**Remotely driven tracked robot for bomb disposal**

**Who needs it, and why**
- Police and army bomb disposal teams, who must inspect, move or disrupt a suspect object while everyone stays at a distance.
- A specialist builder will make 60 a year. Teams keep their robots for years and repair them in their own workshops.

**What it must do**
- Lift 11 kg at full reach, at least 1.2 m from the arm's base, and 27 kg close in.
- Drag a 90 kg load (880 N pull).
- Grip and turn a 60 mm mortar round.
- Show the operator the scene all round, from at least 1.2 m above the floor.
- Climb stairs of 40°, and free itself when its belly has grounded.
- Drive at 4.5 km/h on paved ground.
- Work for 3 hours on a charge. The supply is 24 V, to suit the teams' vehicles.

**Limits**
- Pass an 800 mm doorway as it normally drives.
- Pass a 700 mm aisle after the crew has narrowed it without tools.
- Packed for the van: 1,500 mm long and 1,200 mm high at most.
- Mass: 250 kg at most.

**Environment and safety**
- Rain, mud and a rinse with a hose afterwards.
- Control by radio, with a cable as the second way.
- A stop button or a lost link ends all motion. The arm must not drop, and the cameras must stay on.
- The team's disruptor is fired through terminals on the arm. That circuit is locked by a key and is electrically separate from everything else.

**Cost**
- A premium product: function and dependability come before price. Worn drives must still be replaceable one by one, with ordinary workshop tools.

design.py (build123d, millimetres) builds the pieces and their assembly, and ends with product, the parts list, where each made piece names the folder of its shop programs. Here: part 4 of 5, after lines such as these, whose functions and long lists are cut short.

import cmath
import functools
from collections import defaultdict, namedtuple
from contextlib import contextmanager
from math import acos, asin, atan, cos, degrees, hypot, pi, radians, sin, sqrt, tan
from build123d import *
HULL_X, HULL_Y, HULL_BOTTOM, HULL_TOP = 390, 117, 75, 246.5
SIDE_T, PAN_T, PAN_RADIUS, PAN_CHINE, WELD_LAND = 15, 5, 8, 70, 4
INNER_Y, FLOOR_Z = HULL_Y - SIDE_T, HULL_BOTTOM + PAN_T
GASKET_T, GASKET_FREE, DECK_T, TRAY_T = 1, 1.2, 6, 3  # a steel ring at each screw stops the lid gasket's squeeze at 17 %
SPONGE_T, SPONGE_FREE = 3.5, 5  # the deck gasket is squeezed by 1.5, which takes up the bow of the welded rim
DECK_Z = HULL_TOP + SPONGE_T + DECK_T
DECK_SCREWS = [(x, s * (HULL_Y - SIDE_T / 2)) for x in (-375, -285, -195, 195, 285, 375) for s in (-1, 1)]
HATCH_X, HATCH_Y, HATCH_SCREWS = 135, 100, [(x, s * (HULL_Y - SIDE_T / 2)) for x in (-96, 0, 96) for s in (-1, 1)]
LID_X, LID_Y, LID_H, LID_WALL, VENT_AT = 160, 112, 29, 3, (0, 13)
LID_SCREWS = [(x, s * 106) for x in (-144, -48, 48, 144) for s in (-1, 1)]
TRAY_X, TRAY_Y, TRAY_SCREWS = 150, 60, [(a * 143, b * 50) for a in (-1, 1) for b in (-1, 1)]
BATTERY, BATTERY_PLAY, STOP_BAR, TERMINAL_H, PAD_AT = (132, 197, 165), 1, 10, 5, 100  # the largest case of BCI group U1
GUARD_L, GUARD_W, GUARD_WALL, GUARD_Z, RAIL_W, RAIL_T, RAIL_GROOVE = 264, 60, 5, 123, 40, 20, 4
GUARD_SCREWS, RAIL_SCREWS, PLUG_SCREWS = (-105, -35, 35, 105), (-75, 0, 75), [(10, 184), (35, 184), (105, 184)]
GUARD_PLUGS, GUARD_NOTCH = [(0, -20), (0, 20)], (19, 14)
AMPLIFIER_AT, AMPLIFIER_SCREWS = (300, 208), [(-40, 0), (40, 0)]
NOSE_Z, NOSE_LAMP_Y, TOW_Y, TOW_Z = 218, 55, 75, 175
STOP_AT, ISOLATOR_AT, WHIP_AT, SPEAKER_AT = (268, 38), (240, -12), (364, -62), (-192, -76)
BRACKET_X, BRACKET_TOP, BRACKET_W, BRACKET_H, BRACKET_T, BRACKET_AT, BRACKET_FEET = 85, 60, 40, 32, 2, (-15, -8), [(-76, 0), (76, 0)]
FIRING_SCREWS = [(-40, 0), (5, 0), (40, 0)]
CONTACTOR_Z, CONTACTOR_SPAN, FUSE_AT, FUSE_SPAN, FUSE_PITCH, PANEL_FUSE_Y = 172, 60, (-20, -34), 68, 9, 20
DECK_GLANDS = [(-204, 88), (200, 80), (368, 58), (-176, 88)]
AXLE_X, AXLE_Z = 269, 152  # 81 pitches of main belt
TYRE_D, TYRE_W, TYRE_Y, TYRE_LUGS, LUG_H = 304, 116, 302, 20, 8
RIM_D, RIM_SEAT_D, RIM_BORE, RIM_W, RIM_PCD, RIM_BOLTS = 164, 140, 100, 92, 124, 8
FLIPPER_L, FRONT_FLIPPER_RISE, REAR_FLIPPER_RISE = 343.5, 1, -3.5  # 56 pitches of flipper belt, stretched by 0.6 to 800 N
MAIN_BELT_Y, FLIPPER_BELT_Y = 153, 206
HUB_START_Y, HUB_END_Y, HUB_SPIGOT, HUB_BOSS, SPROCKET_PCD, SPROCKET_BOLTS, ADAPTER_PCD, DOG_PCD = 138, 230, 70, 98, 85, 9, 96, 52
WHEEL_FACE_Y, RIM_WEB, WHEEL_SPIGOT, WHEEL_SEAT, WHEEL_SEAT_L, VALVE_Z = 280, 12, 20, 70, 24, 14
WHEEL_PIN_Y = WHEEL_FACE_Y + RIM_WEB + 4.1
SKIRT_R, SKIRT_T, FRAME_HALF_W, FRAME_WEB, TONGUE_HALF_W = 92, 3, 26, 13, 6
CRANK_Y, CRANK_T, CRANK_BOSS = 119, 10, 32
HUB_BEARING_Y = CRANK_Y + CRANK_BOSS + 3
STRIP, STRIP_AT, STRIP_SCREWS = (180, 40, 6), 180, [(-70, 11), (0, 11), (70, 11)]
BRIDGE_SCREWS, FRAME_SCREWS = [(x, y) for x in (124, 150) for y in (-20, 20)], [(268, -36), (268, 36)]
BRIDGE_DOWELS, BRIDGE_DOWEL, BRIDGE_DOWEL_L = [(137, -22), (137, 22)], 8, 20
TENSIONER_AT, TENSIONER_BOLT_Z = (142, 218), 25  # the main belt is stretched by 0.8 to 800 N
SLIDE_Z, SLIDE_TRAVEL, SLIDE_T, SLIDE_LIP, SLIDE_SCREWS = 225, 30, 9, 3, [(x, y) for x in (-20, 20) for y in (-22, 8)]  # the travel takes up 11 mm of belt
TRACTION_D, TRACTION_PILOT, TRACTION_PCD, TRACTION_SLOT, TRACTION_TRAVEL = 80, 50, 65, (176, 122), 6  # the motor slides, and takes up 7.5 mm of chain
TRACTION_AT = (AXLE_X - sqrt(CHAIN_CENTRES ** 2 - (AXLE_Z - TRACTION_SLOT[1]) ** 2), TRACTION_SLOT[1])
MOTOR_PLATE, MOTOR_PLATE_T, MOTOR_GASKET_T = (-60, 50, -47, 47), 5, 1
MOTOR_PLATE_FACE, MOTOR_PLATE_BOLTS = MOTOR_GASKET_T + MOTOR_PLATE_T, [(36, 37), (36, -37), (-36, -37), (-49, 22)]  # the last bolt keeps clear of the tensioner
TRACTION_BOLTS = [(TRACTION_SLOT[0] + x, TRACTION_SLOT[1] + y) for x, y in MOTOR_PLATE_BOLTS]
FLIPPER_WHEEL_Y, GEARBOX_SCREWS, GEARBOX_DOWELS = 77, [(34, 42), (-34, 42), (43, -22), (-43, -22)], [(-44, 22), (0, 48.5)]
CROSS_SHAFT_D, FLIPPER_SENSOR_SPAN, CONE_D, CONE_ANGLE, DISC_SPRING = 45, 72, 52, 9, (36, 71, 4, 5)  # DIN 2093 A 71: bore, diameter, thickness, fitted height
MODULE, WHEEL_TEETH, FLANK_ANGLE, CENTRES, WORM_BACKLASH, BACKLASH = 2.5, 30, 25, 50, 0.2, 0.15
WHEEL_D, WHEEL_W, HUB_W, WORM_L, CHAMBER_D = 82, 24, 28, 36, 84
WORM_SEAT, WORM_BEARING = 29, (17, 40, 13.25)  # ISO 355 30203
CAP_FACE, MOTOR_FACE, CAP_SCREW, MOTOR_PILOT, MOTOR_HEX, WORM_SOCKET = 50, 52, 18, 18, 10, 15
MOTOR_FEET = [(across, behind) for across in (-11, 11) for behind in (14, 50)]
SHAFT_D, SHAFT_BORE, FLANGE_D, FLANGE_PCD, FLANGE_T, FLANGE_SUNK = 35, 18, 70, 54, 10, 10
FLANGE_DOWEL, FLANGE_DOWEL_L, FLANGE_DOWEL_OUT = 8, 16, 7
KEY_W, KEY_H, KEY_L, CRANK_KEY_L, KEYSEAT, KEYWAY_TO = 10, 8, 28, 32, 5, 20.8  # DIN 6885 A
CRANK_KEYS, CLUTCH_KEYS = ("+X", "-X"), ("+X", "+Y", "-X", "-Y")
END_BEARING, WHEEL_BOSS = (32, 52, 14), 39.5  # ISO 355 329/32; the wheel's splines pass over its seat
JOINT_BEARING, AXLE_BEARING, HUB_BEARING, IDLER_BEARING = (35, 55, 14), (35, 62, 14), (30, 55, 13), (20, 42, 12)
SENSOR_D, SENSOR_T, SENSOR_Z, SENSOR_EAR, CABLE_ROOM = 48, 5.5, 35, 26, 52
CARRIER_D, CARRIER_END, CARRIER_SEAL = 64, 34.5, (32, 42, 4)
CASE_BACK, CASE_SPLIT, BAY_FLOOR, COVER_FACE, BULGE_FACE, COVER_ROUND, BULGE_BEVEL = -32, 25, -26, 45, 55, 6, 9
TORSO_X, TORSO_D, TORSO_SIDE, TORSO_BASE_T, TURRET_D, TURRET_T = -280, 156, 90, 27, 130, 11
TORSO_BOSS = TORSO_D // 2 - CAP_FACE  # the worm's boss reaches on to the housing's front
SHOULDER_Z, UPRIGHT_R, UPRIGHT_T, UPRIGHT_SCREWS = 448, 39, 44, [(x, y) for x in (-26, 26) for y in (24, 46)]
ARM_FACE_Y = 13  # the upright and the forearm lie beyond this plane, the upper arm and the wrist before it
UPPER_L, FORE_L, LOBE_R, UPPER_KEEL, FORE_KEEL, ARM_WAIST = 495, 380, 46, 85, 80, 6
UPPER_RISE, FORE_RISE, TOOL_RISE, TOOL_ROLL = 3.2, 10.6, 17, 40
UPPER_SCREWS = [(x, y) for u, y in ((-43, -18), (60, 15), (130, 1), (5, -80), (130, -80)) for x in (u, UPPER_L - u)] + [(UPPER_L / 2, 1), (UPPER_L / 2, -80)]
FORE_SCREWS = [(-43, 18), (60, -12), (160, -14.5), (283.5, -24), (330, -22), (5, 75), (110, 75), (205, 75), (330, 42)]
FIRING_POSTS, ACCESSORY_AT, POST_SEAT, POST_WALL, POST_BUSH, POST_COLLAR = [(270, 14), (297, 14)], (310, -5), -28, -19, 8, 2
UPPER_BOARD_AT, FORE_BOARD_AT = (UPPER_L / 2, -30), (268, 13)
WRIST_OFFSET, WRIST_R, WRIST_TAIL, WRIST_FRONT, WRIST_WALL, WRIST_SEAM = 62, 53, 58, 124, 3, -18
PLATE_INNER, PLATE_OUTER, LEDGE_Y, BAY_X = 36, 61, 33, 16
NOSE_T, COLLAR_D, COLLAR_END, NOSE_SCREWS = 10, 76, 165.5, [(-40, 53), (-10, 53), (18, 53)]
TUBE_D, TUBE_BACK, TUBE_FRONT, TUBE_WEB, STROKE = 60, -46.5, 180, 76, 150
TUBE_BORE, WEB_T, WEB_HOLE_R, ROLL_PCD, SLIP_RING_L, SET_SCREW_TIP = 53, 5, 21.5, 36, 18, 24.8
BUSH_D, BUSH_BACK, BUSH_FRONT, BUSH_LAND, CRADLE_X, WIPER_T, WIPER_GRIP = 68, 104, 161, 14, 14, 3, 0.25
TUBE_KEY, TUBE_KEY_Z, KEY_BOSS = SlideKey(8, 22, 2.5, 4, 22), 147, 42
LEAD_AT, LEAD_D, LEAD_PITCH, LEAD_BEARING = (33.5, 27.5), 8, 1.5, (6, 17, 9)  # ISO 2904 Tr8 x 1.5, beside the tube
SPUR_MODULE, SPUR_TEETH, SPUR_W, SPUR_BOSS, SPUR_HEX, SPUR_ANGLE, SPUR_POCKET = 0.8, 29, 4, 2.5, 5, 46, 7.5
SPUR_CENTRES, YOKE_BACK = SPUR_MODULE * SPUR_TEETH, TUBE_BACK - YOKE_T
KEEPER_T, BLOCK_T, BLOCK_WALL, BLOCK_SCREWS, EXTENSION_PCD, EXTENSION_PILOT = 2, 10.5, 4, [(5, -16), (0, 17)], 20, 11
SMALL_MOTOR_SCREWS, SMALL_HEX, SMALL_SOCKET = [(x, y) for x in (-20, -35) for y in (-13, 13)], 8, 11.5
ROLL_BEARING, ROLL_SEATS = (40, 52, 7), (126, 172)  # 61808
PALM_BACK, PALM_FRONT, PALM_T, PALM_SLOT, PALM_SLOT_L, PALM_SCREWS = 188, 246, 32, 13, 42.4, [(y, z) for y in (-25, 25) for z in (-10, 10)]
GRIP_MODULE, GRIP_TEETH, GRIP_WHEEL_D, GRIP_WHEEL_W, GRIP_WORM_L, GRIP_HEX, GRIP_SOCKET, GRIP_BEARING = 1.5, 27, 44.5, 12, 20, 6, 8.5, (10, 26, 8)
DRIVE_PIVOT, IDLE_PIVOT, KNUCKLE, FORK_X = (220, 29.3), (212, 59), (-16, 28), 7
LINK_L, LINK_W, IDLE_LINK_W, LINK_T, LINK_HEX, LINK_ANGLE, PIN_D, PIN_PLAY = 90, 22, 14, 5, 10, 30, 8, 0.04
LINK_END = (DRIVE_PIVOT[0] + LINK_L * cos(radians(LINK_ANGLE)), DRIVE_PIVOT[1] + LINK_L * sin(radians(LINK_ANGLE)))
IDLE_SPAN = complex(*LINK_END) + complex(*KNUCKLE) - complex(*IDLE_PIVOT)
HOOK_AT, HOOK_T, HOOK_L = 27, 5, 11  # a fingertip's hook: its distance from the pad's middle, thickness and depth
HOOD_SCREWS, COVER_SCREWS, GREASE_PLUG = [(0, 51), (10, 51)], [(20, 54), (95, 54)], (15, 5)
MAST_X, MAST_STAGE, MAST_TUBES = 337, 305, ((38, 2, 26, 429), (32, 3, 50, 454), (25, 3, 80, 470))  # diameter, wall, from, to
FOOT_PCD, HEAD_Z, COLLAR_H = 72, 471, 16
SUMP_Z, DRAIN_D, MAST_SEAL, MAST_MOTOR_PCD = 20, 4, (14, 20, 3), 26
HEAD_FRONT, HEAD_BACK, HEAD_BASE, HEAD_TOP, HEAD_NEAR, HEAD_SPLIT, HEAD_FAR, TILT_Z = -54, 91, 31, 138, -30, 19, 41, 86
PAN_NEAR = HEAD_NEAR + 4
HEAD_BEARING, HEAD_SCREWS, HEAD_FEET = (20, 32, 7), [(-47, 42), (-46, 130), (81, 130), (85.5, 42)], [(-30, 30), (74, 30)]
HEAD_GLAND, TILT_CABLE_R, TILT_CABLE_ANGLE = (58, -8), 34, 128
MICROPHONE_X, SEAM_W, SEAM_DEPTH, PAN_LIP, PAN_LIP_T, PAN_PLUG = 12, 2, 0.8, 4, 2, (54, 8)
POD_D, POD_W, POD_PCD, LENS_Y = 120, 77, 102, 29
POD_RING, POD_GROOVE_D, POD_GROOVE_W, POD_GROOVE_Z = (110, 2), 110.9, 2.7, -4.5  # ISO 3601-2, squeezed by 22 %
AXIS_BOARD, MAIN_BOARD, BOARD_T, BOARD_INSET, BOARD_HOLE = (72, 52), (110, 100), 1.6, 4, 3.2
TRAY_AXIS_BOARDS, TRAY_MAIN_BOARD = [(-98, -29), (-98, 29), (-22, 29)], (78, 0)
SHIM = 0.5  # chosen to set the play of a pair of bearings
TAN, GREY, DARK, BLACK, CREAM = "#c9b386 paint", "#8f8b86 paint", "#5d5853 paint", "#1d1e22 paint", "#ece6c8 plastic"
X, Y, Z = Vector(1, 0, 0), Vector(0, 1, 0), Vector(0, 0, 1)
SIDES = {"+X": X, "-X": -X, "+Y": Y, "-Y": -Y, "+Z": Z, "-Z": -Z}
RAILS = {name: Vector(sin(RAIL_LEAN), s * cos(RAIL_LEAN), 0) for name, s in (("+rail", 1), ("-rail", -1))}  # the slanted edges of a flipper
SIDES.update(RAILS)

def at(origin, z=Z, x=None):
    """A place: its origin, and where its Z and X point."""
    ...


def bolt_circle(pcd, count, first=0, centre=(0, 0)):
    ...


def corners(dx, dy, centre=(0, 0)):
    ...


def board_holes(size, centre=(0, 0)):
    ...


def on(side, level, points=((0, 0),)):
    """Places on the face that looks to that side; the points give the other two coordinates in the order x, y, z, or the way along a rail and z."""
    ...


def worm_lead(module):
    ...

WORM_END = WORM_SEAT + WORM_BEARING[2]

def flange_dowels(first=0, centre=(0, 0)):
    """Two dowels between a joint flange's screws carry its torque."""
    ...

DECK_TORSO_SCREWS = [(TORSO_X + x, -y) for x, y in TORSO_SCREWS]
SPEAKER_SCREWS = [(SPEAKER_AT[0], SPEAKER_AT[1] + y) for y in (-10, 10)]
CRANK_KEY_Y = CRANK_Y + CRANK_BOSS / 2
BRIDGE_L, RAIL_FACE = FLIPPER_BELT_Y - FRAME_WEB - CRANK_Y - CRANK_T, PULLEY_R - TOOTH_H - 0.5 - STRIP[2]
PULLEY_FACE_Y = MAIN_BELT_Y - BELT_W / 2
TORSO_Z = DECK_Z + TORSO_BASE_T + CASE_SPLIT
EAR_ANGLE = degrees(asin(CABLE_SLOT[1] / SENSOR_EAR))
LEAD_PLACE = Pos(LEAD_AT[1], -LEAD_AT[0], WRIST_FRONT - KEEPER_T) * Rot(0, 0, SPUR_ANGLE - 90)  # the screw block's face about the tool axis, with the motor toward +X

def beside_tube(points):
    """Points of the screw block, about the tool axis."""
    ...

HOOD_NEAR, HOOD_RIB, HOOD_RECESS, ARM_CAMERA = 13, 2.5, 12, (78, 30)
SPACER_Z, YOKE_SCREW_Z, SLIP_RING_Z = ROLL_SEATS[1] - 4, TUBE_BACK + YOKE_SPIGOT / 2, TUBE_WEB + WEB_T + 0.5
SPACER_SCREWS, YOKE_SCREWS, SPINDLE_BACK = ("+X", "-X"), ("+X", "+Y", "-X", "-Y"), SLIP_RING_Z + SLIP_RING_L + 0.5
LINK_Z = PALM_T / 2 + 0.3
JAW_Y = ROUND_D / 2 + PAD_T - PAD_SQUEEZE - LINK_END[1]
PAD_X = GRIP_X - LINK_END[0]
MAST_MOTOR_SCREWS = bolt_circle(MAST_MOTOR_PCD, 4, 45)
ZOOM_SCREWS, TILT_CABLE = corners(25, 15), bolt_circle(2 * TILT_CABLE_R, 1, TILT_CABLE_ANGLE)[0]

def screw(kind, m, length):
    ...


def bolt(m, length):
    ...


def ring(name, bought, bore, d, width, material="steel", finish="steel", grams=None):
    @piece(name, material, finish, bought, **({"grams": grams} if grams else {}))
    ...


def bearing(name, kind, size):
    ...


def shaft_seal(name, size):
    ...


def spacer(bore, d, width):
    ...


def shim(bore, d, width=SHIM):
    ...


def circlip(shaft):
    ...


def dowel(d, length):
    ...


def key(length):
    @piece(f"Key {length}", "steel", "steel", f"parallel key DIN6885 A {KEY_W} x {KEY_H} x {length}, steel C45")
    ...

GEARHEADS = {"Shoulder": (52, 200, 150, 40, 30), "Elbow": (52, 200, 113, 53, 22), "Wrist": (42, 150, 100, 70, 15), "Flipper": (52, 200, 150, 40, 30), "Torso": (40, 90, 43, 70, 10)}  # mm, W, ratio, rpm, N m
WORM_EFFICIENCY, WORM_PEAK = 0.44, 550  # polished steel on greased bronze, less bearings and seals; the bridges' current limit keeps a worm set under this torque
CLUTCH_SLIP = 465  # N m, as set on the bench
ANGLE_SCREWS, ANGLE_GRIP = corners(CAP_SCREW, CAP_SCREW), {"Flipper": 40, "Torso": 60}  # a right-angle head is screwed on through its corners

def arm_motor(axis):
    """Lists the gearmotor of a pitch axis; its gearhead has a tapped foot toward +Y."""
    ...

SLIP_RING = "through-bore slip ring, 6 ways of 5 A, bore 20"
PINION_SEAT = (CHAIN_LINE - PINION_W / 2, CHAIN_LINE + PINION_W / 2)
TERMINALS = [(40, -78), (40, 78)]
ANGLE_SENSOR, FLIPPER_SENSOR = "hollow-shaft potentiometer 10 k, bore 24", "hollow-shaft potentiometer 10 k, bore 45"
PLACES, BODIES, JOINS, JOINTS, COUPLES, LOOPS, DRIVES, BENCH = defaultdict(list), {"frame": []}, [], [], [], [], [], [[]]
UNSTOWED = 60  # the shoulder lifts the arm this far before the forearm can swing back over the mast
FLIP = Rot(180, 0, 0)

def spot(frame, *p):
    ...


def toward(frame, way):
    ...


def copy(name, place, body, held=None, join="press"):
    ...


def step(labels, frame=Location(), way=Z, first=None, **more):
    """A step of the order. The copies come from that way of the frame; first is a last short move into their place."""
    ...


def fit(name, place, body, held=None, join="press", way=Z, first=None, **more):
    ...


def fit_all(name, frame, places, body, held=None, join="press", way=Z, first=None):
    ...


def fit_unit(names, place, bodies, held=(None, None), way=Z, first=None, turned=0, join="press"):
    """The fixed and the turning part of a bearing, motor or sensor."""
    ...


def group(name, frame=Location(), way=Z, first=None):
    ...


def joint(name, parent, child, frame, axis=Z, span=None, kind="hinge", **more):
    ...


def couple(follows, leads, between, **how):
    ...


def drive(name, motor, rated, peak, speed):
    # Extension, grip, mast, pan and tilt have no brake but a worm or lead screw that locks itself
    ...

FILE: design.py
def worm_drive(name, stack, station, housing, case, out, gearhead, phase, sense, fit_wheel, limit=WORM_PEAK):
    """Wheel, worm and motor. stack is the wheel's frame with Z out of the open side, station the same with the worm at -Y and the motor at +X.

    phase is the wheel's turn in the stack, and sense is 1 if the joint's angle turns it the same way."""
    line, spin = station * at((0, -CENTRES, 0), -X, Y), f"{name} worm"
    side = toward(stack, Z).dot(toward(station, Z))
    turned, rings = WHEEL_TEETH * phase * side, bearing("Worm", "greased taper roller bearing 30203 J2", WORM_BEARING)
    _, cone = fit_unit(rings, line * Pos(0, 0, -WORM_END), (case, spin), (housing, None))
    wheel = fit_wheel(stack * Rot(0, 0, phase), out)
    worm = fit("Worm", line * Rot(0, 0, turned) * FLIP, spin, cone, way=-Z, lead=worm_lead(MODULE), at=spot(line), travel=13 * worm_lead(MODULE))
    fit_unit(rings, line * Pos(0, 0, WORM_SEAT), (case, spin), (housing, worm))
    fit(shim(28, WORM_BEARING[1]), line * Pos(0, 0, WORM_END), case)
    if boss := TORSO_BOSS * (gearhead == "Torso"):
        fit(ring("Worm sleeve", f"spacer sleeve 32 x {WORM_BEARING[1]} x {boss}", 32, WORM_BEARING[1] - 0.1, boss), line * Pos(0, 0, WORM_END + SHIM), case)
    fit("Worm cap", line * Pos(0, 0, CAP_FACE + boss), case)
    fit_all(screw("Button", 5, 12), line, on("+Z", CAP_FACE + boss + 4, corners(CAP_SCREW, CAP_SCREW)), case)
    parts, face = (f"{gearhead} motor", f"{gearhead} motor shaft"), line * Pos(0, 0, -MOTOR_FACE) * Rot(0, 0, 180 * (side < 0))
    if gearhead in ANGLE_GRIP:
        motor = fit_unit(parts, face, (case, spin), turned=turned, way=-Z)
        fit_all(screw("Cap", 5, ANGLE_GRIP[gearhead] + 10), face, on("-Z", -ANGLE_GRIP[gearhead], ANGLE_SCREWS), case)
    else:
        motor = fit_unit(parts, face, (case, spin), turned=turned, first=-Z * 24, way=-Y)
        fit_all(screw("Countersunk", 5, 12), face, on("+Y", -CASE_BACK, [(x, -z) for x, z in MOTOR_FEET]), case)
    joint(spin, case, spin, line)
    couple(spin, name, (worm, wheel), ratio=round(WHEEL_TEETH * side * sense))
    *_, rpm, torque = GEARHEADS[gearhead]
    rated = round(torque * WHEEL_TEETH * WORM_EFFICIENCY)
    drive(name, motor, rated, min(round(1.5 * rated), limit), round(6 * rpm / WHEEL_TEETH))


def fit_keys(frame, z, body, sides, length, way=Z, first=None):
    for side in sides:
        fit(key(length), frame * at(SIDES[side] * (SHAFT_D / 2 + 0.01 - KEYSEAT) + Z * z, SIDES[side], Z), body, way=way, first=first)


def fit_clutch(frame, body):
    """The flippers' wheel on two keyed cones. The hub screw draws a pair of disc springs down, which press the cones into its tapers."""
    cone = fit("Clutch cone", frame * FLIP, body, way=-Z)
    wheel = fit("Clutch wheel", frame, body, cone)
    fit("Clutch cone", frame, body, wheel)
    fit("Disc spring", frame * Pos(0, 0, HUB_W / 2), body)
    fit("Disc spring", frame * Pos(0, 0, HUB_W / 2 + 2 * DISC_SPRING[3]) * FLIP, body, way=-Z)
    return wheel


def fit_slide_key(name, key, place, body):
    fit(name, place, body)
    fit_all(screw("Button", key.screw, 2 * key.screw + 2), place, on("+Z", key.screw, bolt_circle(key.span, 2)), body)


def arm_joint(name, stack, station, housing, case, out, gearhead, phase, sense, ear, fit_shaft=None):
    """A worm joint on two taper roller bearings between two lip seals, with its angle sensor, whose ear lies at that angle."""
    rings, clip, turned = bearing("Joint", "taper roller bearing 32907", JOINT_BEARING), HUB_W / 2 + JOINT_BEARING[2], stack * Rot(0, 0, phase)
    fit(shaft_seal("Joint seal", (40, 47, 4)), stack * Pos(0, 0, CASE_BACK), case, housing, way=-Z)
    _, cone = fit_unit(rings, stack * Pos(0, 0, -clip), (case, out), (housing, None))
    shaft = fit_shaft() if fit_shaft else fit("Joint shaft", turned, out, way=-Z)
    JOINS.append([cone, shaft, "press"])
    if not fit_shaft:
        fit_all(dowel(FLANGE_DOWEL, FLANGE_DOWEL_L), turned, on("-Z", CASE_BACK - 1 - FLANGE_T + FLANGE_DOWEL_L - FLANGE_DOWEL_OUT, flange_dowels()), out, shaft)
    worm_drive(name, stack, station, housing, case, out, gearhead, phase, sense, functools.partial(fit, "Worm wheel"))
    cup, _ = fit_unit(("End bearing outer", "End bearing inner"), stack * Pos(0, 0, HUB_W / 2), (case, out), (None, shaft))
    fit(circlip(END_BEARING[0]), stack * Pos(0, 0, clip), out)
    fit(shim(42, END_BEARING[1]), stack * Pos(0, 0, clip), case)
    carrier = fit("Bearing carrier", stack, case, cup)
    fit(shaft_seal("Carrier seal", CARRIER_SEAL), stack * Pos(0, 0, CARRIER_END - CARRIER_SEAL[2]), case, carrier)
    parts = "Angle sensor", ring("Angle sensor hub", ANGLE_SENSOR, 24.06, 30, SENSOR_T, "PA6", "white plastic", 3)
    fit_unit(parts, stack * Pos(0, 0, SENSOR_Z) * Rot(0, 0, ear), (case, out), (None, shaft), join="glue")


def fit_boards(name, size, frame, body, count=1):
    """One board, or a stack of them, on spacers."""
    z = 0
    for gap in (4, 18)[:count]:
        fit_all(ring(f"Board spacer {gap}", f"nylon spacer 3.2 x 6 x {gap}", 3.2, 6, gap, "PA6", "white plastic"), frame, on("+Z", z, board_holes(size)), body)
        fit(name, frame * Pos(0, 0, z + gap), body)
        z += gap + BOARD_T
    fit_all(screw("Cap", 3, 10 if count == 1 else 30), frame, on("+Z", z, board_holes(size)), body)


def fit_idler(name, frame, body):
    """One idler of a pair, with its bearing; frame lies in the belt's middle with Z outward."""
    idler = fit("Idler", frame, name)
    fit_unit(bearing("Idler", "ball bearing 6004-2RS C3", IDLER_BEARING), frame * Pos(0, 0, 9), (name, body), (idler, None))
    joint(name, body, name, frame, toward(frame.inverse(), Y))
    return idler


HALVES = {"left": Location(), "right": Rot(0, 0, 180)}  # the hull's two drives are alike, turned half round
SIDE = {"left": -1, "right": 1}
ENDS = {"rear": (1, REAR_FLIPPER_RISE, HALVES["left"]), "front": (-1, FRONT_FLIPPER_RISE, HALVES["right"])}
PLATE = at((0, -INNER_Y, 0), -Y)
TRACTION = PLATE * Pos(*TRACTION_AT, SIDE_T)


def build_hull():
    pan, plates = fit("Belly pan", Location(), "frame"), {}
    fit_all("Battery stop", Location(), on("+Z", FLOOR_Z, [(s * (BATTERY[0] + STOP_BAR / 2 + BATTERY_PLAY), 0) for s in (-1, 1)]), "frame", pan, "weld")
    for side, half in HALVES.items():
        plates[side] = fit(f"{side.title()} side plate", half * PLATE, "frame", pan, "weld")  # TIG fillets
    fit("Contactor", at((PAN_T - HULL_X, 0, CONTACTOR_Z), X), "frame", first=Z * 5, way=Y)
    fit_all(screw("Button", 5, 12), Location(), on("-X", -HULL_X, bolt_circle(CONTACTOR_SPAN, 2, 0, (0, CONTACTOR_Z))), "frame")
    lamps, fuses = [[(s * y, NOSE_Z) for s in (-1, 1)] for y in (NOSE_LAMP_Y, PANEL_FUSE_Y)]
    for name, nut, end, points in (("Tow eye", "Tow nut", -1, [(s * TOW_Y, TOW_Z) for s in (-1, 1)]), ("Drive camera", "Panel nut", -1, [(0, NOSE_Z)]), ("Drive lamp", "Panel nut", -1, lamps),
                                   ("Hull socket", "Panel nut", 1, lamps), ("Panel fuse", "Panel nut", 1, fuses)):
        outside, inside = ("+X", "-X")[::end]
        fit_all(name, Location(), on(outside, end * HULL_X, points), "frame")
        fit_all(nut, Location(), on(inside, end * (HULL_X - PAN_T), points), "frame", first=Z * 14, way=-Y * end)
    for side, half in HALVES.items():
        plate = half * PLATE
        fit("Battery cushion", plate * at((0, AXLE_Z, 0), -Z), "frame", plates[side], "glue", first=Z * 2, way=-Y)
        fit("Traction amplifier", plate * at((-AMPLIFIER_AT[0], AMPLIFIER_AT[1], 0), -Z), "frame", first=Z * 2, way=-Y)
        fit_all(screw("Countersunk", 5, 20), plate, on("+Z", SIDE_T, [(x - AMPLIFIER_AT[0], AMPLIFIER_AT[1]) for x, _ in AMPLIFIER_SCREWS]), "frame")
    return plates


def build_side(side):
    """Traction motor, track guard and the inner half of the tensioner. Gives the motor, the tensioner's frame and its idler."""
    s, spin = SIDE[side], f"{side} motor"
    mount = HALVES[side] * TRACTION
    with group(f"{side} traction", mount):
        motor = fit_unit(("Traction motor", "Traction motor shaft"), mount, ("frame", spin))
        fit("Motor gasket", mount, "frame")
        fit("Motor plate", mount * Pos(0, 0, MOTOR_GASKET_T), "frame")
        fit_all(screw("Button", 6, 20), mount, on("+Z", MOTOR_PLATE_FACE, bolt_circle(TRACTION_PCD, 4)), "frame")
    for name, z in ((ring("Washer M8", "ISO7089 M8", 8.4, 16, 1.6), 0), (bolt(8, 20), 1.6)):
        fit_all(name, HALVES[side] * PLATE, on("+Z", SIDE_T + MOTOR_PLATE_FACE + z, TRACTION_BOLTS), "frame")
    joint(spin, "frame", spin, mount, Z * s)
    guard = HALVES[side] * Pos(0, -HULL_Y - GUARD_W / 2, GUARD_Z)
    with group(f"{side} guard", guard, -Y):
        fit("Track guard", guard, "frame")
        fit_all(screw("Button", 5, 6), guard, on("-Y", -GUARD_W / 2, GUARD_PLUGS), "frame")  # accessory mounts
        fit("Slide rail", guard * Pos(0, -6, -GUARD_W / 2 - RAIL_T), "frame", way=-Z)
        fit_all(screw("Cap", 4, 16), guard, on("-Z", RAIL_GROOVE + 5 - GUARD_W / 2 - RAIL_T, [(x, -6) for x in RAIL_SCREWS]), "frame")
    fit_all(screw("Cap", 6, 16), guard, on("-Y", GUARD_W / 2 - GUARD_WALL, [(x, 0) for x in GUARD_SCREWS]), "frame")
    fit_all(screw("Button", 6, 12), Location(), on("+Y" if s > 0 else "-Y", s * HULL_Y, PLUG_SCREWS), "frame")  # accessory mounts
    centre, idlers = at((TENSIONER_AT[0], s * MAIN_BELT_Y, TENSIONER_AT[1]), Y * s), {}
    slide = at((TENSIONER_AT[0], s * HULL_Y, SLIDE_Z), Y * s, -X * s)
    with group(f"{side} slide", slide):
        fit("Tensioner slide", slide, "frame")
        fit("Tensioner nut", slide * Pos(0, TENSIONER_AT[1] - SLIDE_Z), "frame", way=-Z)
    fit_all(screw("Countersunk", 5, 20), slide, on("+Z", SLIDE_T, SLIDE_SCREWS), "frame")
    fit("Tensioner stub", centre, "frame")
    name = f"{side} inner tensioner"
    cup, _ = fit_unit(bearing("Idler", "ball bearing 6004-2RS C3", IDLER_BEARING), centre * Pos(0, 0, -21), (name, "frame"))
    idlers[name] = fit("Idler", centre * FLIP, name, cup, way=-Z)
    joint(name, "frame", name, centre, Z * s)
    fit(spacer(20, 28, 18), centre * Pos(0, 0, -9), "frame")
    return motor, centre, idlers


def build_axle(end, plates):
    """The cross shaft of a flipper pair with its worm drive and bearings."""
    e, rise, half = ENDS[end]
    name = f"{end} flippers"
    station = half * at((AXLE_X, -FLIPPER_WHEEL_Y, AXLE_Z), -Y, -X)
    with group(f"{end} gearbox"):
        box = fit("Flipper gearbox", station, "frame")
        fit(shaft_seal("Gearbox seal", (CROSS_SHAFT_D, 55, 7)), station * Pos(0, 0, -CASE_SPLIT), "frame", box, way=-Z)
        back = station * Pos(0, 0, -CASE_SPLIT) * FLIP
        sensor = [copy("Flipper sensor", back, "frame"), copy(ring("Flipper sensor hub", FLIPPER_SENSOR, CROSS_SHAFT_D + 0.06, CROSS_SHAFT_D + 6, 7, "PA6", "white plastic", 4), back * Pos(0, 0, 1), name)]
        step(sensor, back)
        fit_all(screw("Cap", 3, 8), back, on("+Z", 3, bolt_circle(FLIPPER_SENSOR_SPAN, 2)), "frame")
        worm_drive(name, station, station, box, "frame", name, "Flipper", rise, 1, fit_clutch, CLUTCH_SLIP)
    fit_all(dowel(6, 24), station, on("+Z", CASE_SPLIT + SIDE_T - 24, GEARBOX_DOWELS), "frame", box)
    fit_all(screw("Cap", 8, 20), station, on("+Z", CASE_SPLIT + SIDE_T - 8.5, GEARBOX_SCREWS), "frame")
    frame = station * Pos(0, 0, -FLIPPER_WHEEL_Y) * Rot(0, 0, rise)
    with group(f"{end} shaft", frame, -Z):
        shaft = fit("Cross shaft", frame, name, sensor[1], "glue")
        fit(shim(35, 45, 1), station * Pos(0, 0, -HUB_W / 2 - 1), name)  # chosen to centre the wheel on its worm
        fit_keys(frame, FLIPPER_WHEEL_Y, name, CLUTCH_KEYS, KEY_L)
    fit(spacer(35, 44, 3), station * Pos(0, 0, HUB_W / 2 + 2 * DISC_SPRING[3]), name)  # chosen to set the clutch
    fit(shim(35, 45, 1), frame * Pos(0, 0, -INNER_Y - 2), name, way=-Z)  # chosen to suit the welded hull's width
    for side, s in SIDE.items():
        outward = at((e * AXLE_X, 0, AXLE_Z), Y * s)
        fit_unit(bearing("Axle", "ball bearing 6007-2RS C3", AXLE_BEARING), outward * Pos(0, 0, INNER_Y + 2), ("frame", name), (plates[side], shaft))
        fit(shim(35, 45, 1), outward * Pos(0, 0, CRANK_Y - 1), name)
    for s in (-1, 1):
        fit_keys(frame, s * CRANK_KEY_Y, name, CRANK_KEYS, CRANK_KEY_L, way=X * s, first=Z * 7)
    for side in SIDE:
        fit("Flipper crank", flipper_place(end, side) * Pos(0, 0, CRANK_Y), name)
        fit(spacer(35, 40, 3), flipper_place(end, side) * Pos(0, 0, CRANK_Y + CRANK_BOSS), name)
    joint(name, "frame", name, frame, span=(-60 - rise, 90 - rise))


def build_hub(end, side):
    """A hub with both rims of its pulley; one screw keeps it. The endless chain is shut in between the rims, and slides on with both its sprockets.

    Gives the hub and, on a driven one, the two sprockets and the chain."""
    pair, name, driven = f"{end} flippers", f"{end} {side} wheel", ENDS[end][2] is HALVES[side]
    axis, rings, width = wheel_frame(end, side), bearing("Hub", "ball bearing 6006-2RS C3", HUB_BEARING), HUB_BEARING[2]
    mount, spin = HALVES[side] * TRACTION, f"{side} motor"
    with group(f"{end} {side} hub", axis):
        hub = fit("Track hub", axis, name)
        fit_unit(rings, axis * Pos(0, 0, HUB_BEARING_Y), (name, pair), (hub, None), way=-Z)
        fit(spacer(30, 38, HUB_END_Y - HUB_BEARING_Y - 3 - 2 * width), axis * Pos(0, 0, HUB_BEARING_Y + width), pair)
        fit_unit(rings, axis * Pos(0, 0, HUB_END_Y - 3 - width), (name, pair), (hub, None))
        between = fit("Hub sprocket" if driven else "Hub spacer", axis, name, way=-Z)
        if driven:
            pinion = fit("Motor sprocket", mount, spin, way=-Z)
            chain = fit("Chain", HALVES[side] * at((0, -MAIN_BELT_Y, 0), -Y), "frame", in_place="wound")
        fit("Inner pulley", axis, name, way=-Z)
        fit_all(screw("Cap", 6, 30), axis, on("-Z", PULLEY_FACE_Y + 7, bolt_circle(SPROCKET_PCD, SPROCKET_BOLTS)), name)
    fit(ring("Hub washer", "hardened washer DIN 6340, 13 x 35 x 5", 13, 35, 5), axis * Pos(0, 0, HUB_END_Y - 3), pair)
    fit(screw("Cap", 12, 25), axis * Pos(0, 0, HUB_END_Y + 2), pair)
    joint(name, "frame", name, axis * Pos(0, 0, FLIPPER_BELT_Y), Z * SIDE[side])  # it runs on the flippers' shaft, but its angle counts from the hull
    if not driven:
        return hub, None
    fit(ring("Sprocket washer", "large washer 6.6 x 22 x 2", 6.6, 22, 2), mount * Pos(0, 0, PINION_SEAT[1]), spin)
    fit(screw("Button", 6, 12), mount * Pos(0, 0, PINION_SEAT[1] + 2), spin)
    return hub, (pinion, between, chain)


def build_flipper(end, side, hub):
    """The belt slides on and off whole while the outer frame and idler are away."""
    pair, flipper, idlers = f"{end} flippers", flipper_place(end, side), {}
    middle = flipper * Pos(0, 0, FLIPPER_BELT_Y)
    tip = middle * Pos(FLIPPER_L, 0, 0)

    def fit_tip(name, frame):
        fit(spacer(20, 28, 3), frame * Pos(0, 0, TONGUE_HALF_W), pair)
        idlers[name] = fit_idler(name, frame, pair)
        fit("Idler cap", frame, pair)
        fit(screw("Countersunk", 8, 16), frame * Pos(0, 0, 27), pair)
    foot = flipper * Pos(0, 0, CRANK_Y + CRANK_T)
    with group(f"{end} {side} bridge", foot):
        bridge = fit("Flipper bridge", foot, pair)
        for face, z in (("+Z", BRIDGE_L - BRIDGE_DOWEL_L / 2), ("-Z", BRIDGE_DOWEL_L / 2)):
            fit_all(dowel(BRIDGE_DOWEL, BRIDGE_DOWEL_L), foot, on(face, z, BRIDGE_DOWELS), pair, bridge)
    with group(f"{end} {side} flipper", middle):
        fit("Inner flipper frame", middle * FLIP, pair)
        for edge, turned in zip(RAILS, (180, 0)):
            strip = middle * FLIP * on(edge, RAIL_FACE, [(STRIP_AT, 0)])[0] * Rot(0, 0, turned)
            fit("Wear strip", strip, pair)
            fit_all(screw("Button", 4, 8), strip, on("+Z", STRIP[2] - 3.5, STRIP_SCREWS), pair)
        fit("Idler axle", tip, pair)
        fit_tip(f"{end} {side} inner idler", tip * FLIP)
    belt = fit("Flipper belt", middle, pair)
    fit("Outer flipper frame", middle, pair)
    fit_all(screw("Cap", 8, 100), middle, on("+Z", FRAME_WEB, BRIDGE_SCREWS), pair)
    fit_all(screw("Cap", 6, 30), middle, on("+Z", FRAME_HALF_W - 8, FRAME_SCREWS), pair)
    fit_tip(f"{end} {side} outer idler", tip)
    for follower, idler in idlers.items():
        couple(follower, f"{end} {side} wheel", (idler, hub), belt=belt)


def flipper_place(end, side):
    e, rise, _ = ENDS[end]
    return at((e * AXLE_X, 0, AXLE_Z), Y * SIDE[side], Vector(e * cos(radians(rise)), 0, sin(radians(rise))))


def wheel_frame(end, side):
    return at((ENDS[end][0] * AXLE_X, 0, AXLE_Z), Y * SIDE[side]) * Rot(0, 0, {"front": 31, "rear": 20}[end])


def build_wheel(end, side):
    """A wheel comes off after its detent pin is pulled; three dogs drive it."""
    name, axis = f"{end} {side} wheel", wheel_frame(end, side)
    adapter = fit("Wheel adapter", axis, name)
    fit_all(screw("Cap", 8, 25), axis, on("+Z", HUB_END_Y + 8, bolt_circle(ADAPTER_PCD, 6)), name)
    fit_all(dowel(10, 24), axis, on("+Z", WHEEL_FACE_Y - 14, bolt_circle(DOG_PCD, 3)), name, adapter)
    centre = axis * Pos(0, 0, TYRE_Y)
    with group(name, axis):
        fit("Rim", centre, name)
        fit("Tyre valve", centre * at((0, RIM_BORE / 2 - 0.4, VALVE_Z), -Y), name, first=Z * 13, way=Y)
        tyre = fit("Tyre", centre, name)
        fit("Bead ring", centre * Pos(0, 0, RIM_W / 2), name)
        fit_all(screw("Button", 6, 20), centre, on("+Z", RIM_W / 2 + 7, bolt_circle(RIM_PCD, RIM_BOLTS)), name)
    fit("Wheel pin", axis * Pos(0, 0, WHEEL_PIN_Y), name, adapter, "snap", first=X * 27)
    return [name, tyre]


def build_running_gear():
    plates = build_hull()
    sides = {side: build_side(side) for side in SIDE}
    for end in ENDS:
        build_axle(end, plates)
    for side, (motor, tensioner, idlers) in sides.items():
        idlers[f"{side} outer tensioner"] = fit_idler(f"{side} outer tensioner", tensioner, "frame")
        fit("Tensioner cap", tensioner, "frame")
        fit(bolt(10, 60), tensioner * Pos(0, 0, TENSIONER_BOLT_Z), "frame")
        hubs = {end: build_hub(end, side) for end in ENDS}
        driven, towed = sorted(hubs, key=lambda end: hubs[end][1] is None)
        leader = f"{driven} {side} wheel"
        *sprockets, chain = hubs[driven][1]
        belt = fit("Main belt", at((0, SIDE[side] * MAIN_BELT_Y, 0), -Y), "frame", in_place="opened")  # at its pinned joint
        for end in ENDS:
            build_flipper(end, side, hubs[end][0])
        couple(f"{side} motor", leader, sprockets, belt=chain)
        for follower, pulley in {f"{towed} {side} wheel": hubs[towed][0], **idlers}.items():
            couple(follower, leader, (pulley, hubs[driven][0]), belt=belt)
        drive(leader, motor, 87, 135, 527)


DECK = Pos(0, 0, DECK_Z)
TORSO = at((TORSO_X, 0, TORSO_Z), -Z)
UPRIGHT = at((TORSO_X, ARM_FACE_Y, SHOULDER_Z), -Y)
UPPER = UPRIGHT * Pos(0, 0, 1 - CASE_BACK) * Rot(0, 0, UPPER_RISE)
ELBOW = UPPER * Pos(UPPER_L, 0, 0)
FORE = ELBOW * Pos(0, 0, 2 * CASE_BACK - 1) * FLIP * Rot(0, 0, UPPER_RISE + FORE_RISE) * Pos(-FORE_L, 0, 0)
WRIST = FORE * Pos(0, 0, CASE_BACK - WRIST_OFFSET) * Rot(0, 0, 180 + TOOL_RISE - FORE_RISE)
TOOL = WRIST * at((0, 0, 0), X, Z)
HAND = WRIST * Rot(-TOOL_ROLL, 0, 0)
SPINDLE = HAND * at((0, 0, 0), X, Y)
MAST = DECK * Pos(MAST_X, 0, 0)
HEAD = MAST * Pos(0, 0, HEAD_Z)
TILT = HEAD * at((0, HEAD_FAR, TILT_Z), -Y)
POD = HEAD * at((0, HEAD_FAR + 2, TILT_Z), Y)
BATTERY_PLACE = Pos((BATTERY[0] + BATTERY_PLAY) / 2, 0, FLOOR_Z)
TRAY = DECK * Pos(0, 0, TRAY_T)
TRAY_BOARDS = [TRAY * Pos(x, y) * Rot(0, 0, 180 if y > 0 else 0) for x, y in TRAY_AXIS_BOARDS]
UPPER_BOARD, FORE_BOARD = UPPER * Pos(*UPPER_BOARD_AT, BAY_FLOOR), FORE * Pos(*FORE_BOARD_AT, BAY_FLOOR) * Rot(0, 0, 180)
LID = DECK * Pos(0, 0, GASKET_T)
BRACKET = LID * Pos(*BRACKET_AT, LID_H)


def fit_turret():
    with group("turret", TORSO, -Z):
        turret = fit("Turret", TORSO, "turret")
        fit(ring("Cable seal", "split cable sealing plug for bore 18, potted loom 11, NBR", 11, SHAFT_BORE + 1.2, 8, "rubber NBR", "black rubber"), TORSO * Pos(0, 0, 28), "turret", turret)
        fit("Shoulder upright", UPRIGHT, "turret", way=Y)
        fit_all(screw("Countersunk", 8, 30), TORSO, on("+Z", CASE_BACK - 1, [(x, -y) for x, y in UPRIGHT_SCREWS]), "turret")
    return turret


def build_deck():
    """The deck is dressed on the bench with the torso, the mast's foot and the switches."""
    fit("Deck gasket", Pos(0, 0, HULL_TOP), "frame")
    fit_all(ring("Gasket stop 6", f"steel spacer ring 6.2 x 10 x {SPONGE_T}", 6.2, 9.9, SPONGE_T), Location(), on("+Z", HULL_TOP, DECK_SCREWS + HATCH_SCREWS), "frame")
    with group("deck"):
        housing = fit("Torso housing", TORSO, "frame")
        arm_joint("torso", TORSO, TORSO, housing, "frame", "turret", "Torso", 0, -1, 0, fit_turret)
        fit("Torso base", TORSO, "frame")
        fit("Deck", DECK * Pos(0, 0, -DECK_T), "frame", way=-Z)
        fit_all(screw("Cap", 8, 50), DECK, on("-Z", -DECK_T, DECK_TORSO_SCREWS), "frame")
        fit("Loudspeaker", DECK * Pos(*SPEAKER_AT), "frame")
        fit_all(screw("Cap", 4, 12), DECK, on("-Z", -DECK_T, SPEAKER_SCREWS), "frame")
        foot = fit("Mast foot", MAST, "frame")
        fit(shaft_seal("Mast seal", MAST_SEAL), MAST * Pos(0, 0, SUMP_Z - MAST_SEAL[2]), "frame", foot)
        fit_all(screw("Cap", 6, 16), MAST, on("-Z", -DECK_T, bolt_circle(FOOT_PCD, 4, 45)), "frame")
        lift = fit_unit(("Mast motor", "Mast motor shaft"), MAST, ("frame", "mast screw"), way=-Z)
        fit_all(screw("Cap", 3, 25), MAST, on("+Z", SUMP_Z, MAST_MOTOR_SCREWS), "frame")
        for name, nut, points in (("Stop button", "Switch nut", [STOP_AT]), ("Isolator", "Switch nut", [ISOLATOR_AT]), ("Deck gland", "Panel nut", DECK_GLANDS), ("Whip aerial", "Panel nut", [WHIP_AT])):
            fit_all(name, DECK, on("+Z", 0, points), "frame")
            fit_all(nut, DECK, on("-Z", -DECK_T, points), "frame")
    fit_all(screw("Button", 6, 20), DECK, on("+Z", 0, DECK_SCREWS), "frame")
    fit_all(screw("Countersunk", 5, 20), DECK, on("+Z", 0, HATCH_SCREWS), "frame")
    joint("torso", "frame", "turret", TORSO, -Z, (-90, 90))
    return lift


def build_battery_bay():
    for half in HALVES.values():
        fit("Battery", half * BATTERY_PLACE, "frame")
    plus, *others = [half * BATTERY_PLACE * Pos(*p, BATTERY[2] + TERMINAL_H) for half in HALVES.values() for p in TERMINALS]
    fit("Main fuse", plus, "frame")
    fit_all(ring("Battery lug", "cable lug 16 mm2, M6, with insulating boot", 6.4, 14, 3, "copper", "black rubber"), Location(), others, "frame")
    fit_all(screw("Button", 6, 12), Pos(0, 0, 3), [plus, *others], "frame")
    with group("tray"):
        tray = fit("Board tray", DECK, "frame")
        fit_all("Battery pad", DECK, on("-Z", 0, [(-PAD_AT, 0), (PAD_AT, 0)]), "frame", tray, "glue")
    fit_all(screw("Cap", 4, 8), TRAY, on("+Z", 0, TRAY_SCREWS), "frame")
    for place in TRAY_BOARDS:
        fit_boards("Axis board", AXIS_BOARD, place, "frame")
    fit_boards("Main board", MAIN_BOARD, TRAY * Pos(*TRAY_MAIN_BOARD), "frame")
    fit("Fuse block", TRAY * Pos(*FUSE_AT), "frame")
    fit_all(screw("Cap", 3, 8), TRAY, on("+Z", 4, bolt_circle(FUSE_SPAN, 2, 0, FUSE_AT)), "frame")
    fit("Lid gasket", DECK, "frame")
    fit_all(ring("Gasket stop 4", f"steel ring DIN 7603 A 4 x 8 x {GASKET_T}", 4.2, 7.9, GASKET_T), DECK, on("+Z", 0, LID_SCREWS), "frame")
    with group("lid"):
        fit("Firing unit bracket", BRACKET, "frame")
        top = BRACKET * Pos(0, 0, BRACKET_H)
        step([copy("Firing unit", top, "frame"), copy("Firing connector", top, "frame")])
        fit_all(screw("Cap", 4, 8), top, on("-Z", -BRACKET_T, FIRING_SCREWS), "frame")
        fit("Battery lid", LID, "frame", way=-Z)
        fit_all(screw("Button", 4, 12), BRACKET, on("-Z", -LID_WALL, BRACKET_FEET), "frame")
        fit_all("Lock nut", BRACKET, on("+Z", BRACKET_T, BRACKET_FEET), "frame", first=Z * 9, way=Y)
        fit_all("Vent", LID, on("+Y", LID_Y, [VENT_AT]), "frame")
    fit_all(screw("Cap", 4, 30), LID, on("+Z", LID_H - 5.5, LID_SCREWS), "frame")


def build_upper_arm():
    with group("upper arm", UPPER):
        arm = fit("Upper arm", UPPER, "upper arm")
        arm_joint("shoulder", UPPER, UPPER, arm, "upper arm", "turret", arm_motor("Shoulder"), -UPPER_RISE, -1, EAR_ANGLE)
        arm_joint("elbow", ELBOW, ELBOW * Rot(0, 180, 0), arm, "upper arm", "forearm", arm_motor("Elbow"), 30 - UPPER_RISE - FORE_RISE, -1, 180 - EAR_ANGLE)
        fit_boards("Axis board", AXIS_BOARD, UPPER_BOARD, "upper arm")
        fit("Upper arm cover", UPPER, "upper arm")
        fit_all(screw("Cap", 4, 20), UPPER, on("+Z", COVER_FACE - 8, UPPER_SCREWS), "upper arm")
    fit_all(screw("Cap", 8, 35), UPRIGHT, on("-Z", 9 - UPRIGHT_T, bolt_circle(FLANGE_PCD, 6)), "turret")
    joint("shoulder", "turret", "upper arm", UPPER, Z, (0, 210))
    joint("elbow", "upper arm", "forearm", ELBOW, -Z, (0, 180), after={"shoulder": UNSTOWED})


def build_jaw(side, jaw, palm):
    """A worm wheel swings the drive links; the idle link keeps the finger parallel, and splays it near the end of its travel."""
    link, finger, idle = f"{side} drive link", f"{side} finger", f"{side} idle link"
    pivot, knuckle = jaw * Pos(*DRIVE_PIVOT) * Rot(0, 0, LINK_ANGLE), jaw * Pos(*LINK_END)
    fit("Link shaft", pivot, link)
    fit("Idle link", jaw * Pos(*IDLE_PIVOT, -6) * Rot(0, 0, degrees(cmath.phase(IDLE_SPAN))), idle, way=Y)
    fit(dowel(PIN_D, PALM_T), jaw * Pos(*IDLE_PIVOT, -PALM_T / 2), "hand", palm)
    tip = fit("Finger", knuckle, finger, way=X)
    fit(dowel(PIN_D, PALM_T), knuckle * Pos(*KNUCKLE, -PALM_T / 2), finger, tip)
    fit("Finger pad", knuckle * at((PAD_X, JAW_Y, 0), -Y), finger, tip, "glue", first=Z * (HOOK_L + 3), way=X)  # in over the hook
    fit("Finger pin", knuckle, link)
    for face in (pivot, pivot * FLIP):
        fit("Link sleeve", face, link)
        fit("Drive link", face * Pos(0, 0, LINK_Z), link)
        fit(ring("Link washer", "large washer 5.3 x 15 x 1.2", 5.3, 15, 1.2), face * Pos(0, 0, LINK_Z + LINK_T), link)
        fit(screw("Button", 5, 10), face * Pos(0, 0, LINK_Z + LINK_T + 1.2), link)
        fit("Pin clip", face * Pos(LINK_L, 0, LINK_Z + LINK_T) * Rot(0, 0, 180), link, way=-X)
    name = "grip" if side == "upper" else "lower jaw"
    joint(name, "hand", link, pivot, span=(-19, 90) if side == "upper" else None)
    joint(finger, link, finger, knuckle)
    joint(idle, "hand", idle, jaw * Pos(*IDLE_PIVOT))
    LOOPS.append({"between": [idle, finger], "at": spot(knuckle, *KNUCKLE), "axis": toward(jaw, Z)})

def build_hand():
    """Palm, grip drive and roll spindle, as they go into the extension tube. Gives the rings that the tube takes."""
    palm, floor = fit("Palm", HAND, "hand"), DRIVE_PIVOT[0] - 16 - GRIP_BEARING[2]
    motor = fit_unit(("Grip motor", "Grip motor shaft"), SPINDLE * Pos(0, 0, PALM_BACK), ("hand", "grip worm"), way=-Z)
    fit_all(screw("Cap", 3, 10), SPINDLE, on("+Z", floor - 4, bolt_circle(19.2, 2, 90)), "hand")
    rings, jaws = bearing("Grip", "angular contact ball bearing 7000", GRIP_BEARING), {"upper": HAND, "lower": HAND * FLIP}
    _, cone = fit_unit(rings, SPINDLE * Pos(0, 0, floor), ("hand", "grip worm"), (palm, None))
    line, wheels = SPINDLE * Pos(0, 0, DRIVE_PIVOT[0]), []
    worm = fit("Grip worm", line * FLIP, "grip worm", cone, way=-Z)
    for (side, jaw), phase in zip(jaws.items(), (-90, -30)):
        wheels.append(copy("Grip wheel", jaw * Pos(*DRIVE_PIVOT) * Rot(0, 0, phase), f"{side} drive link"))
        step(wheels[-1:], jaw, Y)
    fit_unit(rings, line * Pos(0, 0, 16), ("hand", "grip worm"), (palm, worm))
    fit(shim(19, GRIP_BEARING[1]), line * Pos(0, 0, 16 + GRIP_BEARING[2]), "hand")
    fit("Palm cap", SPINDLE * Pos(0, 0, PALM_FRONT), "hand")
    fit_all(screw("Cap", 3, 10), SPINDLE, on("+Z", PALM_FRONT + 4, corners(17, 11)), "hand")
    joint("grip worm", "hand", "grip worm", line)
    for side, jaw in jaws.items():
        build_jaw(side, jaw, palm)
    couple("grip worm", "grip", (worm, wheels[0]), ratio=-GRIP_TEETH)
    couple("lower jaw", "grip worm", (wheels[1], worm), ratio=-1 / GRIP_TEETH)
    drive("grip", motor, 36, 48, 10)
    spindle = fit("Roll spindle", SPINDLE, "hand", way=-Z)
    fit_all(screw("Countersunk", 4, 16), SPINDLE, on("-Z", PALM_BACK - 6, PALM_SCREWS), "hand")
    rings, taken = bearing("Roll", "thin section ball bearing 61808-2RS", ROLL_BEARING), []
    for z in ROLL_SEATS[::-1]:
        taken.append(fit_unit(rings, SPINDLE * Pos(0, 0, z), ("slide", "hand"), (None, spindle), way=-Z)[0])
        if len(taken) == 1:
            fit("Roll spacer", TOOL, "slide", way=-Z)
    fit(circlip(40), SPINDLE * Pos(0, 0, ROLL_SEATS[0] - 1.75), "hand", way=-Z)
    parts = "Slip ring", ring("Slip ring rotor", SLIP_RING, 20.06, 34, SLIP_RING_L, "PA6", "brass", 20)
    fit_unit(parts, TOOL * Pos(0, 0, SLIP_RING_Z), ("slide", "hand"), (None, spindle), way=-Z, join="glue")
    return taken


def fit_set_screws(z, sides):
    for side in sides:
        fit(screw("Set", 4, 5), TOOL * at(SIDES[side] * (SET_SCREW_TIP + 5) + Z * z, SIDES[side]), "slide")


def build_extension_drive(yoke):
    """A gearmotor and two spur gears turn a lead screw beside the tube; none of it leaves the wrist."""
    line = TOOL * LEAD_PLACE
    beside = line * Pos(SPUR_CENTRES, 0, 0)
    lead = fit("Lead screw", line, "lead screw")
    with group("screw block", line):
        block = fit("Screw block", line, "wrist")
        fit_unit(bearing("Lead", "double-row angular contact ball bearing 30/6-2RS", LEAD_BEARING), line * Pos(0, 0, -LEAD_BEARING[2]), ("wrist", "lead screw"), (block, lead))
        motor = fit_unit(("Extension motor", "Extension motor shaft"), beside * Pos(0, 0, -BLOCK_WALL), ("wrist", "extension motor"), way=-Z)
        fit_all(screw("Button", 3, 8), beside, on("+Z", 0, bolt_circle(EXTENSION_PCD, 2, 90)), "wrist")
    fit("Bearing keeper", line, "wrist")
    gears = []
    for body, place in (("extension motor", beside), ("lead screw", line)):
        gears.append(fit("Extension gear", place, body))
        fit(ring("Gear washer", "large washer 3.2 x 9 x 0.8", 3.2, 9, 0.8), place * Pos(0, 0, SPUR_BOSS + SPUR_W), body)
        fit(screw("Button", 3, 8), place * Pos(0, 0, SPUR_BOSS + SPUR_W + 0.8), body)
        joint(body, "wrist", body, place)
    couple("lead screw", "extension", (lead, yoke), ratio=-360 / LEAD_PITCH)
    couple("extension motor", "lead screw", gears, ratio=-1)
    drive("extension", motor, 390, 600, 20)


def build_wrist():
    plate = fit("Wrist plate", WRIST, "wrist", way=-Z)
    fit_all(screw("Button", 8, 20), WRIST, on("-Z", PLATE_INNER + 5, bolt_circle(FLANGE_PCD, 6)), "wrist")
    with group("slide", TOOL, first=Z * 0.5, way=-X):
        tube = fit("Extension tube", TOOL, "slide")
        roll = fit_unit(("Roll motor", "Roll motor shaft"), TOOL * Pos(0, 0, TUBE_WEB), ("slide", "hand"), way=-Z, turned=-90 - TOOL_ROLL)
        fit_all(screw("Countersunk", 5, 12), TOOL, on("+Z", TUBE_WEB + WEB_T, bolt_circle(ROLL_PCD, 4, 45)), "slide")
        yoke = fit("Extension yoke", TOOL, "slide", way=-Z)
        fit_set_screws(YOKE_SCREW_Z, YOKE_SCREWS)
        build_extension_drive(yoke)
    with group("nose", TOOL):
        nose = fit("Wrist nose", TOOL, "wrist")
        fit("Tube wiper", TOOL * at(Z * BUSH_FRONT, Z, Y), "wrist", way=-Z)
        fit("Guide bush", TOOL, "wrist", nose, way=-Z)
    fit_all(screw("Cap", 6, 20), WRIST, on("+X", WRIST_FRONT + NOSE_T - 3, NOSE_SCREWS), "wrist")
    fit_all(screw("Cap", 4, 20), TOOL, on("+Z", WRIST_FRONT + NOSE_T, beside_tube(BLOCK_SCREWS)), "wrist")  # tightened with the tube run out, which lines the screw up
    fit_slide_key("Extension key", TUBE_KEY, TOOL * at((0, KEY_BOSS, TUBE_KEY_Z), Y), "wrist")
    with group("hand", TOOL):
        taken = build_hand()
    JOINS.extend([r, tube, "press"] for r in taken)
    fit_set_screws(SPACER_Z, SPACER_SCREWS)  # with these two out, the hand pulls out of the tube
    cover = fit("Wrist cover", WRIST, "wrist", way=-Z)
    fit_all("Pod insert", WRIST, on("+Y", WRIST_R - 0.5, [GREASE_PLUG]), "wrist", cover)  # as in the camera pod
    fit_all(screw("Button", 4, 12), WRIST, on("-Y", -WRIST_R, COVER_SCREWS), "wrist")
    fit_all(screw("Button", 3, 8), WRIST, on("+Y", WRIST_R, [GREASE_PLUG]), "wrist")  # the lead screw is greased here
    fit("Wrist hood", WRIST, "wrist", way=Y)
    fit_all(screw("Cap", 4, 16), WRIST, on("+Y", 59, HOOD_SCREWS), "wrist")
    fit(ring("Arm camera", "sealed bullet camera 12 V 1.5 W with LED ring", 0, 19.95, 38, "aluminium", "chrome", 45), WRIST * at((WRIST_FRONT + NOSE_T - 26, *ARM_CAMERA), X), "wrist")
    fit(screw("Set", 4, 6), WRIST * at((122, ARM_CAMERA[0], ARM_CAMERA[1] - 15.98), -Z), "wrist")
    joint("extension", "wrist", "slide", TOOL, span=(0, STROKE), kind="slide")
    joint("wrist roll", "slide", "hand", TOOL * Pos(0, 0, SPACER_Z))
    drive("wrist roll", roll, 25, 35, 48)


def fit_post(name, place):
    """A firing post: a bush and a washer of nylon keep it, its lug and its nut off the forearm's metal."""
    inside = place * Pos(0, 0, POST_SEAT - POST_WALL) * FLIP
    fit("Post bush", place, "forearm")
    fit(name, place * Pos(0, 0, POST_COLLAR), "forearm")
    washer, lug = ring("Post washer", "insulating nylon washer 4.3 x 14 x 2", 4.3, 14, POST_COLLAR, "PA6", "black plastic"), ring("Post lug", "ring terminal M4, 1 mm2", 4.3, 8, 0.8, "brass", "brass")
    for part, z in ((washer, 0), (lug, POST_COLLAR), ("Lock nut", POST_COLLAR + 0.8)):
        fit(part, inside * Pos(0, 0, z), "forearm", first=Z * 12, way=toward(inside.inverse() * FORE, Z))


def build_forearm():
    with group("forearm", FORE, first=Z * 19, way=-Y):
        arm = fit("Forearm", FORE, "forearm")
        arm_joint("wrist pitch", FORE, FORE * FLIP, arm, "forearm", "wrist", arm_motor("Wrist"), TOOL_RISE - FORE_RISE, 1, -EAR_ANGLE)
        joint("wrist pitch", "forearm", "wrist", FORE, Z, (-90 + FORE_RISE - TOOL_RISE, 90 + FORE_RISE - TOOL_RISE), after={"shoulder": UNSTOWED, "elbow": 90})
        fit_boards("Axis board", AXIS_BOARD, FORE_BOARD, "forearm", 2)
        for name, place in zip(("Red post", "Black post"), on("-Y", POST_SEAT, FIRING_POSTS)):
            fit_post(name, FORE * place)
        fit_all("Accessory socket", FORE, on("-Y", POST_SEAT, [ACCESSORY_AT]), "forearm")
        build_wrist()
    fit_all(screw("Cap", 8, 35), FORE, on("+Z", CASE_SPLIT - 22, bolt_circle(FLANGE_PCD, 6, 30, (FORE_L, 0))), "forearm")
    fit("Forearm cover", FORE, "forearm")
    fit_all(screw("Cap", 4, 20), FORE, on("+Z", COVER_FACE - 8, FORE_SCREWS), "forearm")


def fit_trunnion_bearings(frame, housing, bodies):
    """The two bearings of a head axis; frame lies at the trunnion's shoulder."""
    rings = bearing("Head", "ball bearing 6804-2RS", HEAD_BEARING)
    return [fit_unit(rings, frame * Pos(0, 0, z), bodies, (housing, None), way=way)[1] for z, way in ((0, -Z), (10, Z))]


def fit_head_drive(name, frame, trunnion, cones, face, out):
    """Circlip and gearmotor of a head axis."""
    JOINS.extend([c, trunnion, "press"] for c in cones)
    fit(circlip(20), frame * Pos(0, 0, 17), out)
    seat_ = frame * at((0, 0, face), -Z, -X)
    motor = fit_unit(("Small motor", "Small motor shaft"), seat_, ("head", out), way=-Z)
    fit_all(screw("Cap", 4, 35), seat_, on("-Z", -26, SMALL_MOTOR_SCREWS), "head")
    drive(name, motor, 3.5, 5, 30)


def build_head(tube):
    with group("head"):
        base, pan = fit("Pan base", HEAD, "head"), HEAD * Pos(0, 0, 1)
        cones = fit_trunnion_bearings(pan, base, ("head", "mast top"))
        spigot = fit("Pan spigot", pan, "mast top", tube, "glue", way=-Z)
        fit_head_drive("pan", pan, spigot, cones, HEAD_BASE - 1, "mast top")
        plate = fit("Head plate", HEAD, "head")
        fit_all(screw("Cap", 6, 30), HEAD, on("-Z", 13, HEAD_FEET), "head")
        fit_all(screw("Button", 5, 6), HEAD, on("-Y", PAN_NEAR, [PAN_PLUG]), "head")  # accessory mount
        fit("Head gland", HEAD * at((*HEAD_GLAND, 0), -Z), "head")
        cones = fit_trunnion_bearings(TILT, plate, ("head", "camera"))
        fit("Tilt seal", TILT * FLIP, "head", plate, "glue")
        with group("camera", POD):
            pod = fit("Camera pod", POD, "camera")
            fit_all("Pod insert", POD, on("-Z", 5, bolt_circle(POD_PCD, 3)), "camera", pod)  # knurled, and pressed in hot
            fit(ring("Pod window", "glass window 38 x 2", 0, 37.8, 2, "glass", "#20262c glass"), POD * at((-53, 0, LENS_Y), -X), "camera", pod, "glue")
            fit(ring("Pod lamp", "LED spot lamp 12 V 1 W", 0, 16, 14, "aluminium", DARK, 10), POD * at((-22, -38, LENS_Y), -X), "camera", pod, "glue")
            with group("tilt hub", TILT):
                hub = fit("Tilt hub", TILT, "camera")
                fit("Pod ring", TILT * Pos(0, 0, POD_GROOVE_Z), "camera", in_place="opened")  # stretched over the rim
                fit(ring("Tilt grommet", "cable grommet for bore 8, cable 3, NBR", 3, 8.8, 4.4, "rubber NBR", "black rubber"), TILT * Pos(*TILT_CABLE, -7), "camera", hub)
                fit("Zoom camera", POD * Pos(0, 0, 5), "camera")
                fit_all(screw("Countersunk", 3, 10), TILT, on("+Z", -2, ZOOM_SCREWS), "camera")
            fit_all(screw("Countersunk", 3, 10), TILT, on("+Z", -2, bolt_circle(POD_PCD, 3)), "camera")
        fit_head_drive("tilt", TILT, hub, cones, HEAD_FAR - HEAD_SPLIT, "camera")
        fit("Head housing", HEAD, "head")
        fit_all(screw("Cap", 4, 16), HEAD, on("+Y", HEAD_FAR - 14, HEAD_SCREWS), "head")
        fit("Microphone", HEAD * at((MICROPHONE_X, HEAD_NEAR, TILT_Z), -Y), "head")
        fit("Aerial mount", HEAD * Pos(-3, -3, HEAD_TOP), "head")
        fit("Head aerial", HEAD * Pos(-3, -3, HEAD_TOP + 73), "head")
    joint("pan", "mast top", "head", HEAD, Z, (-180, 180))
    joint("tilt", "head", "camera", POD, Z, (-90, 90))
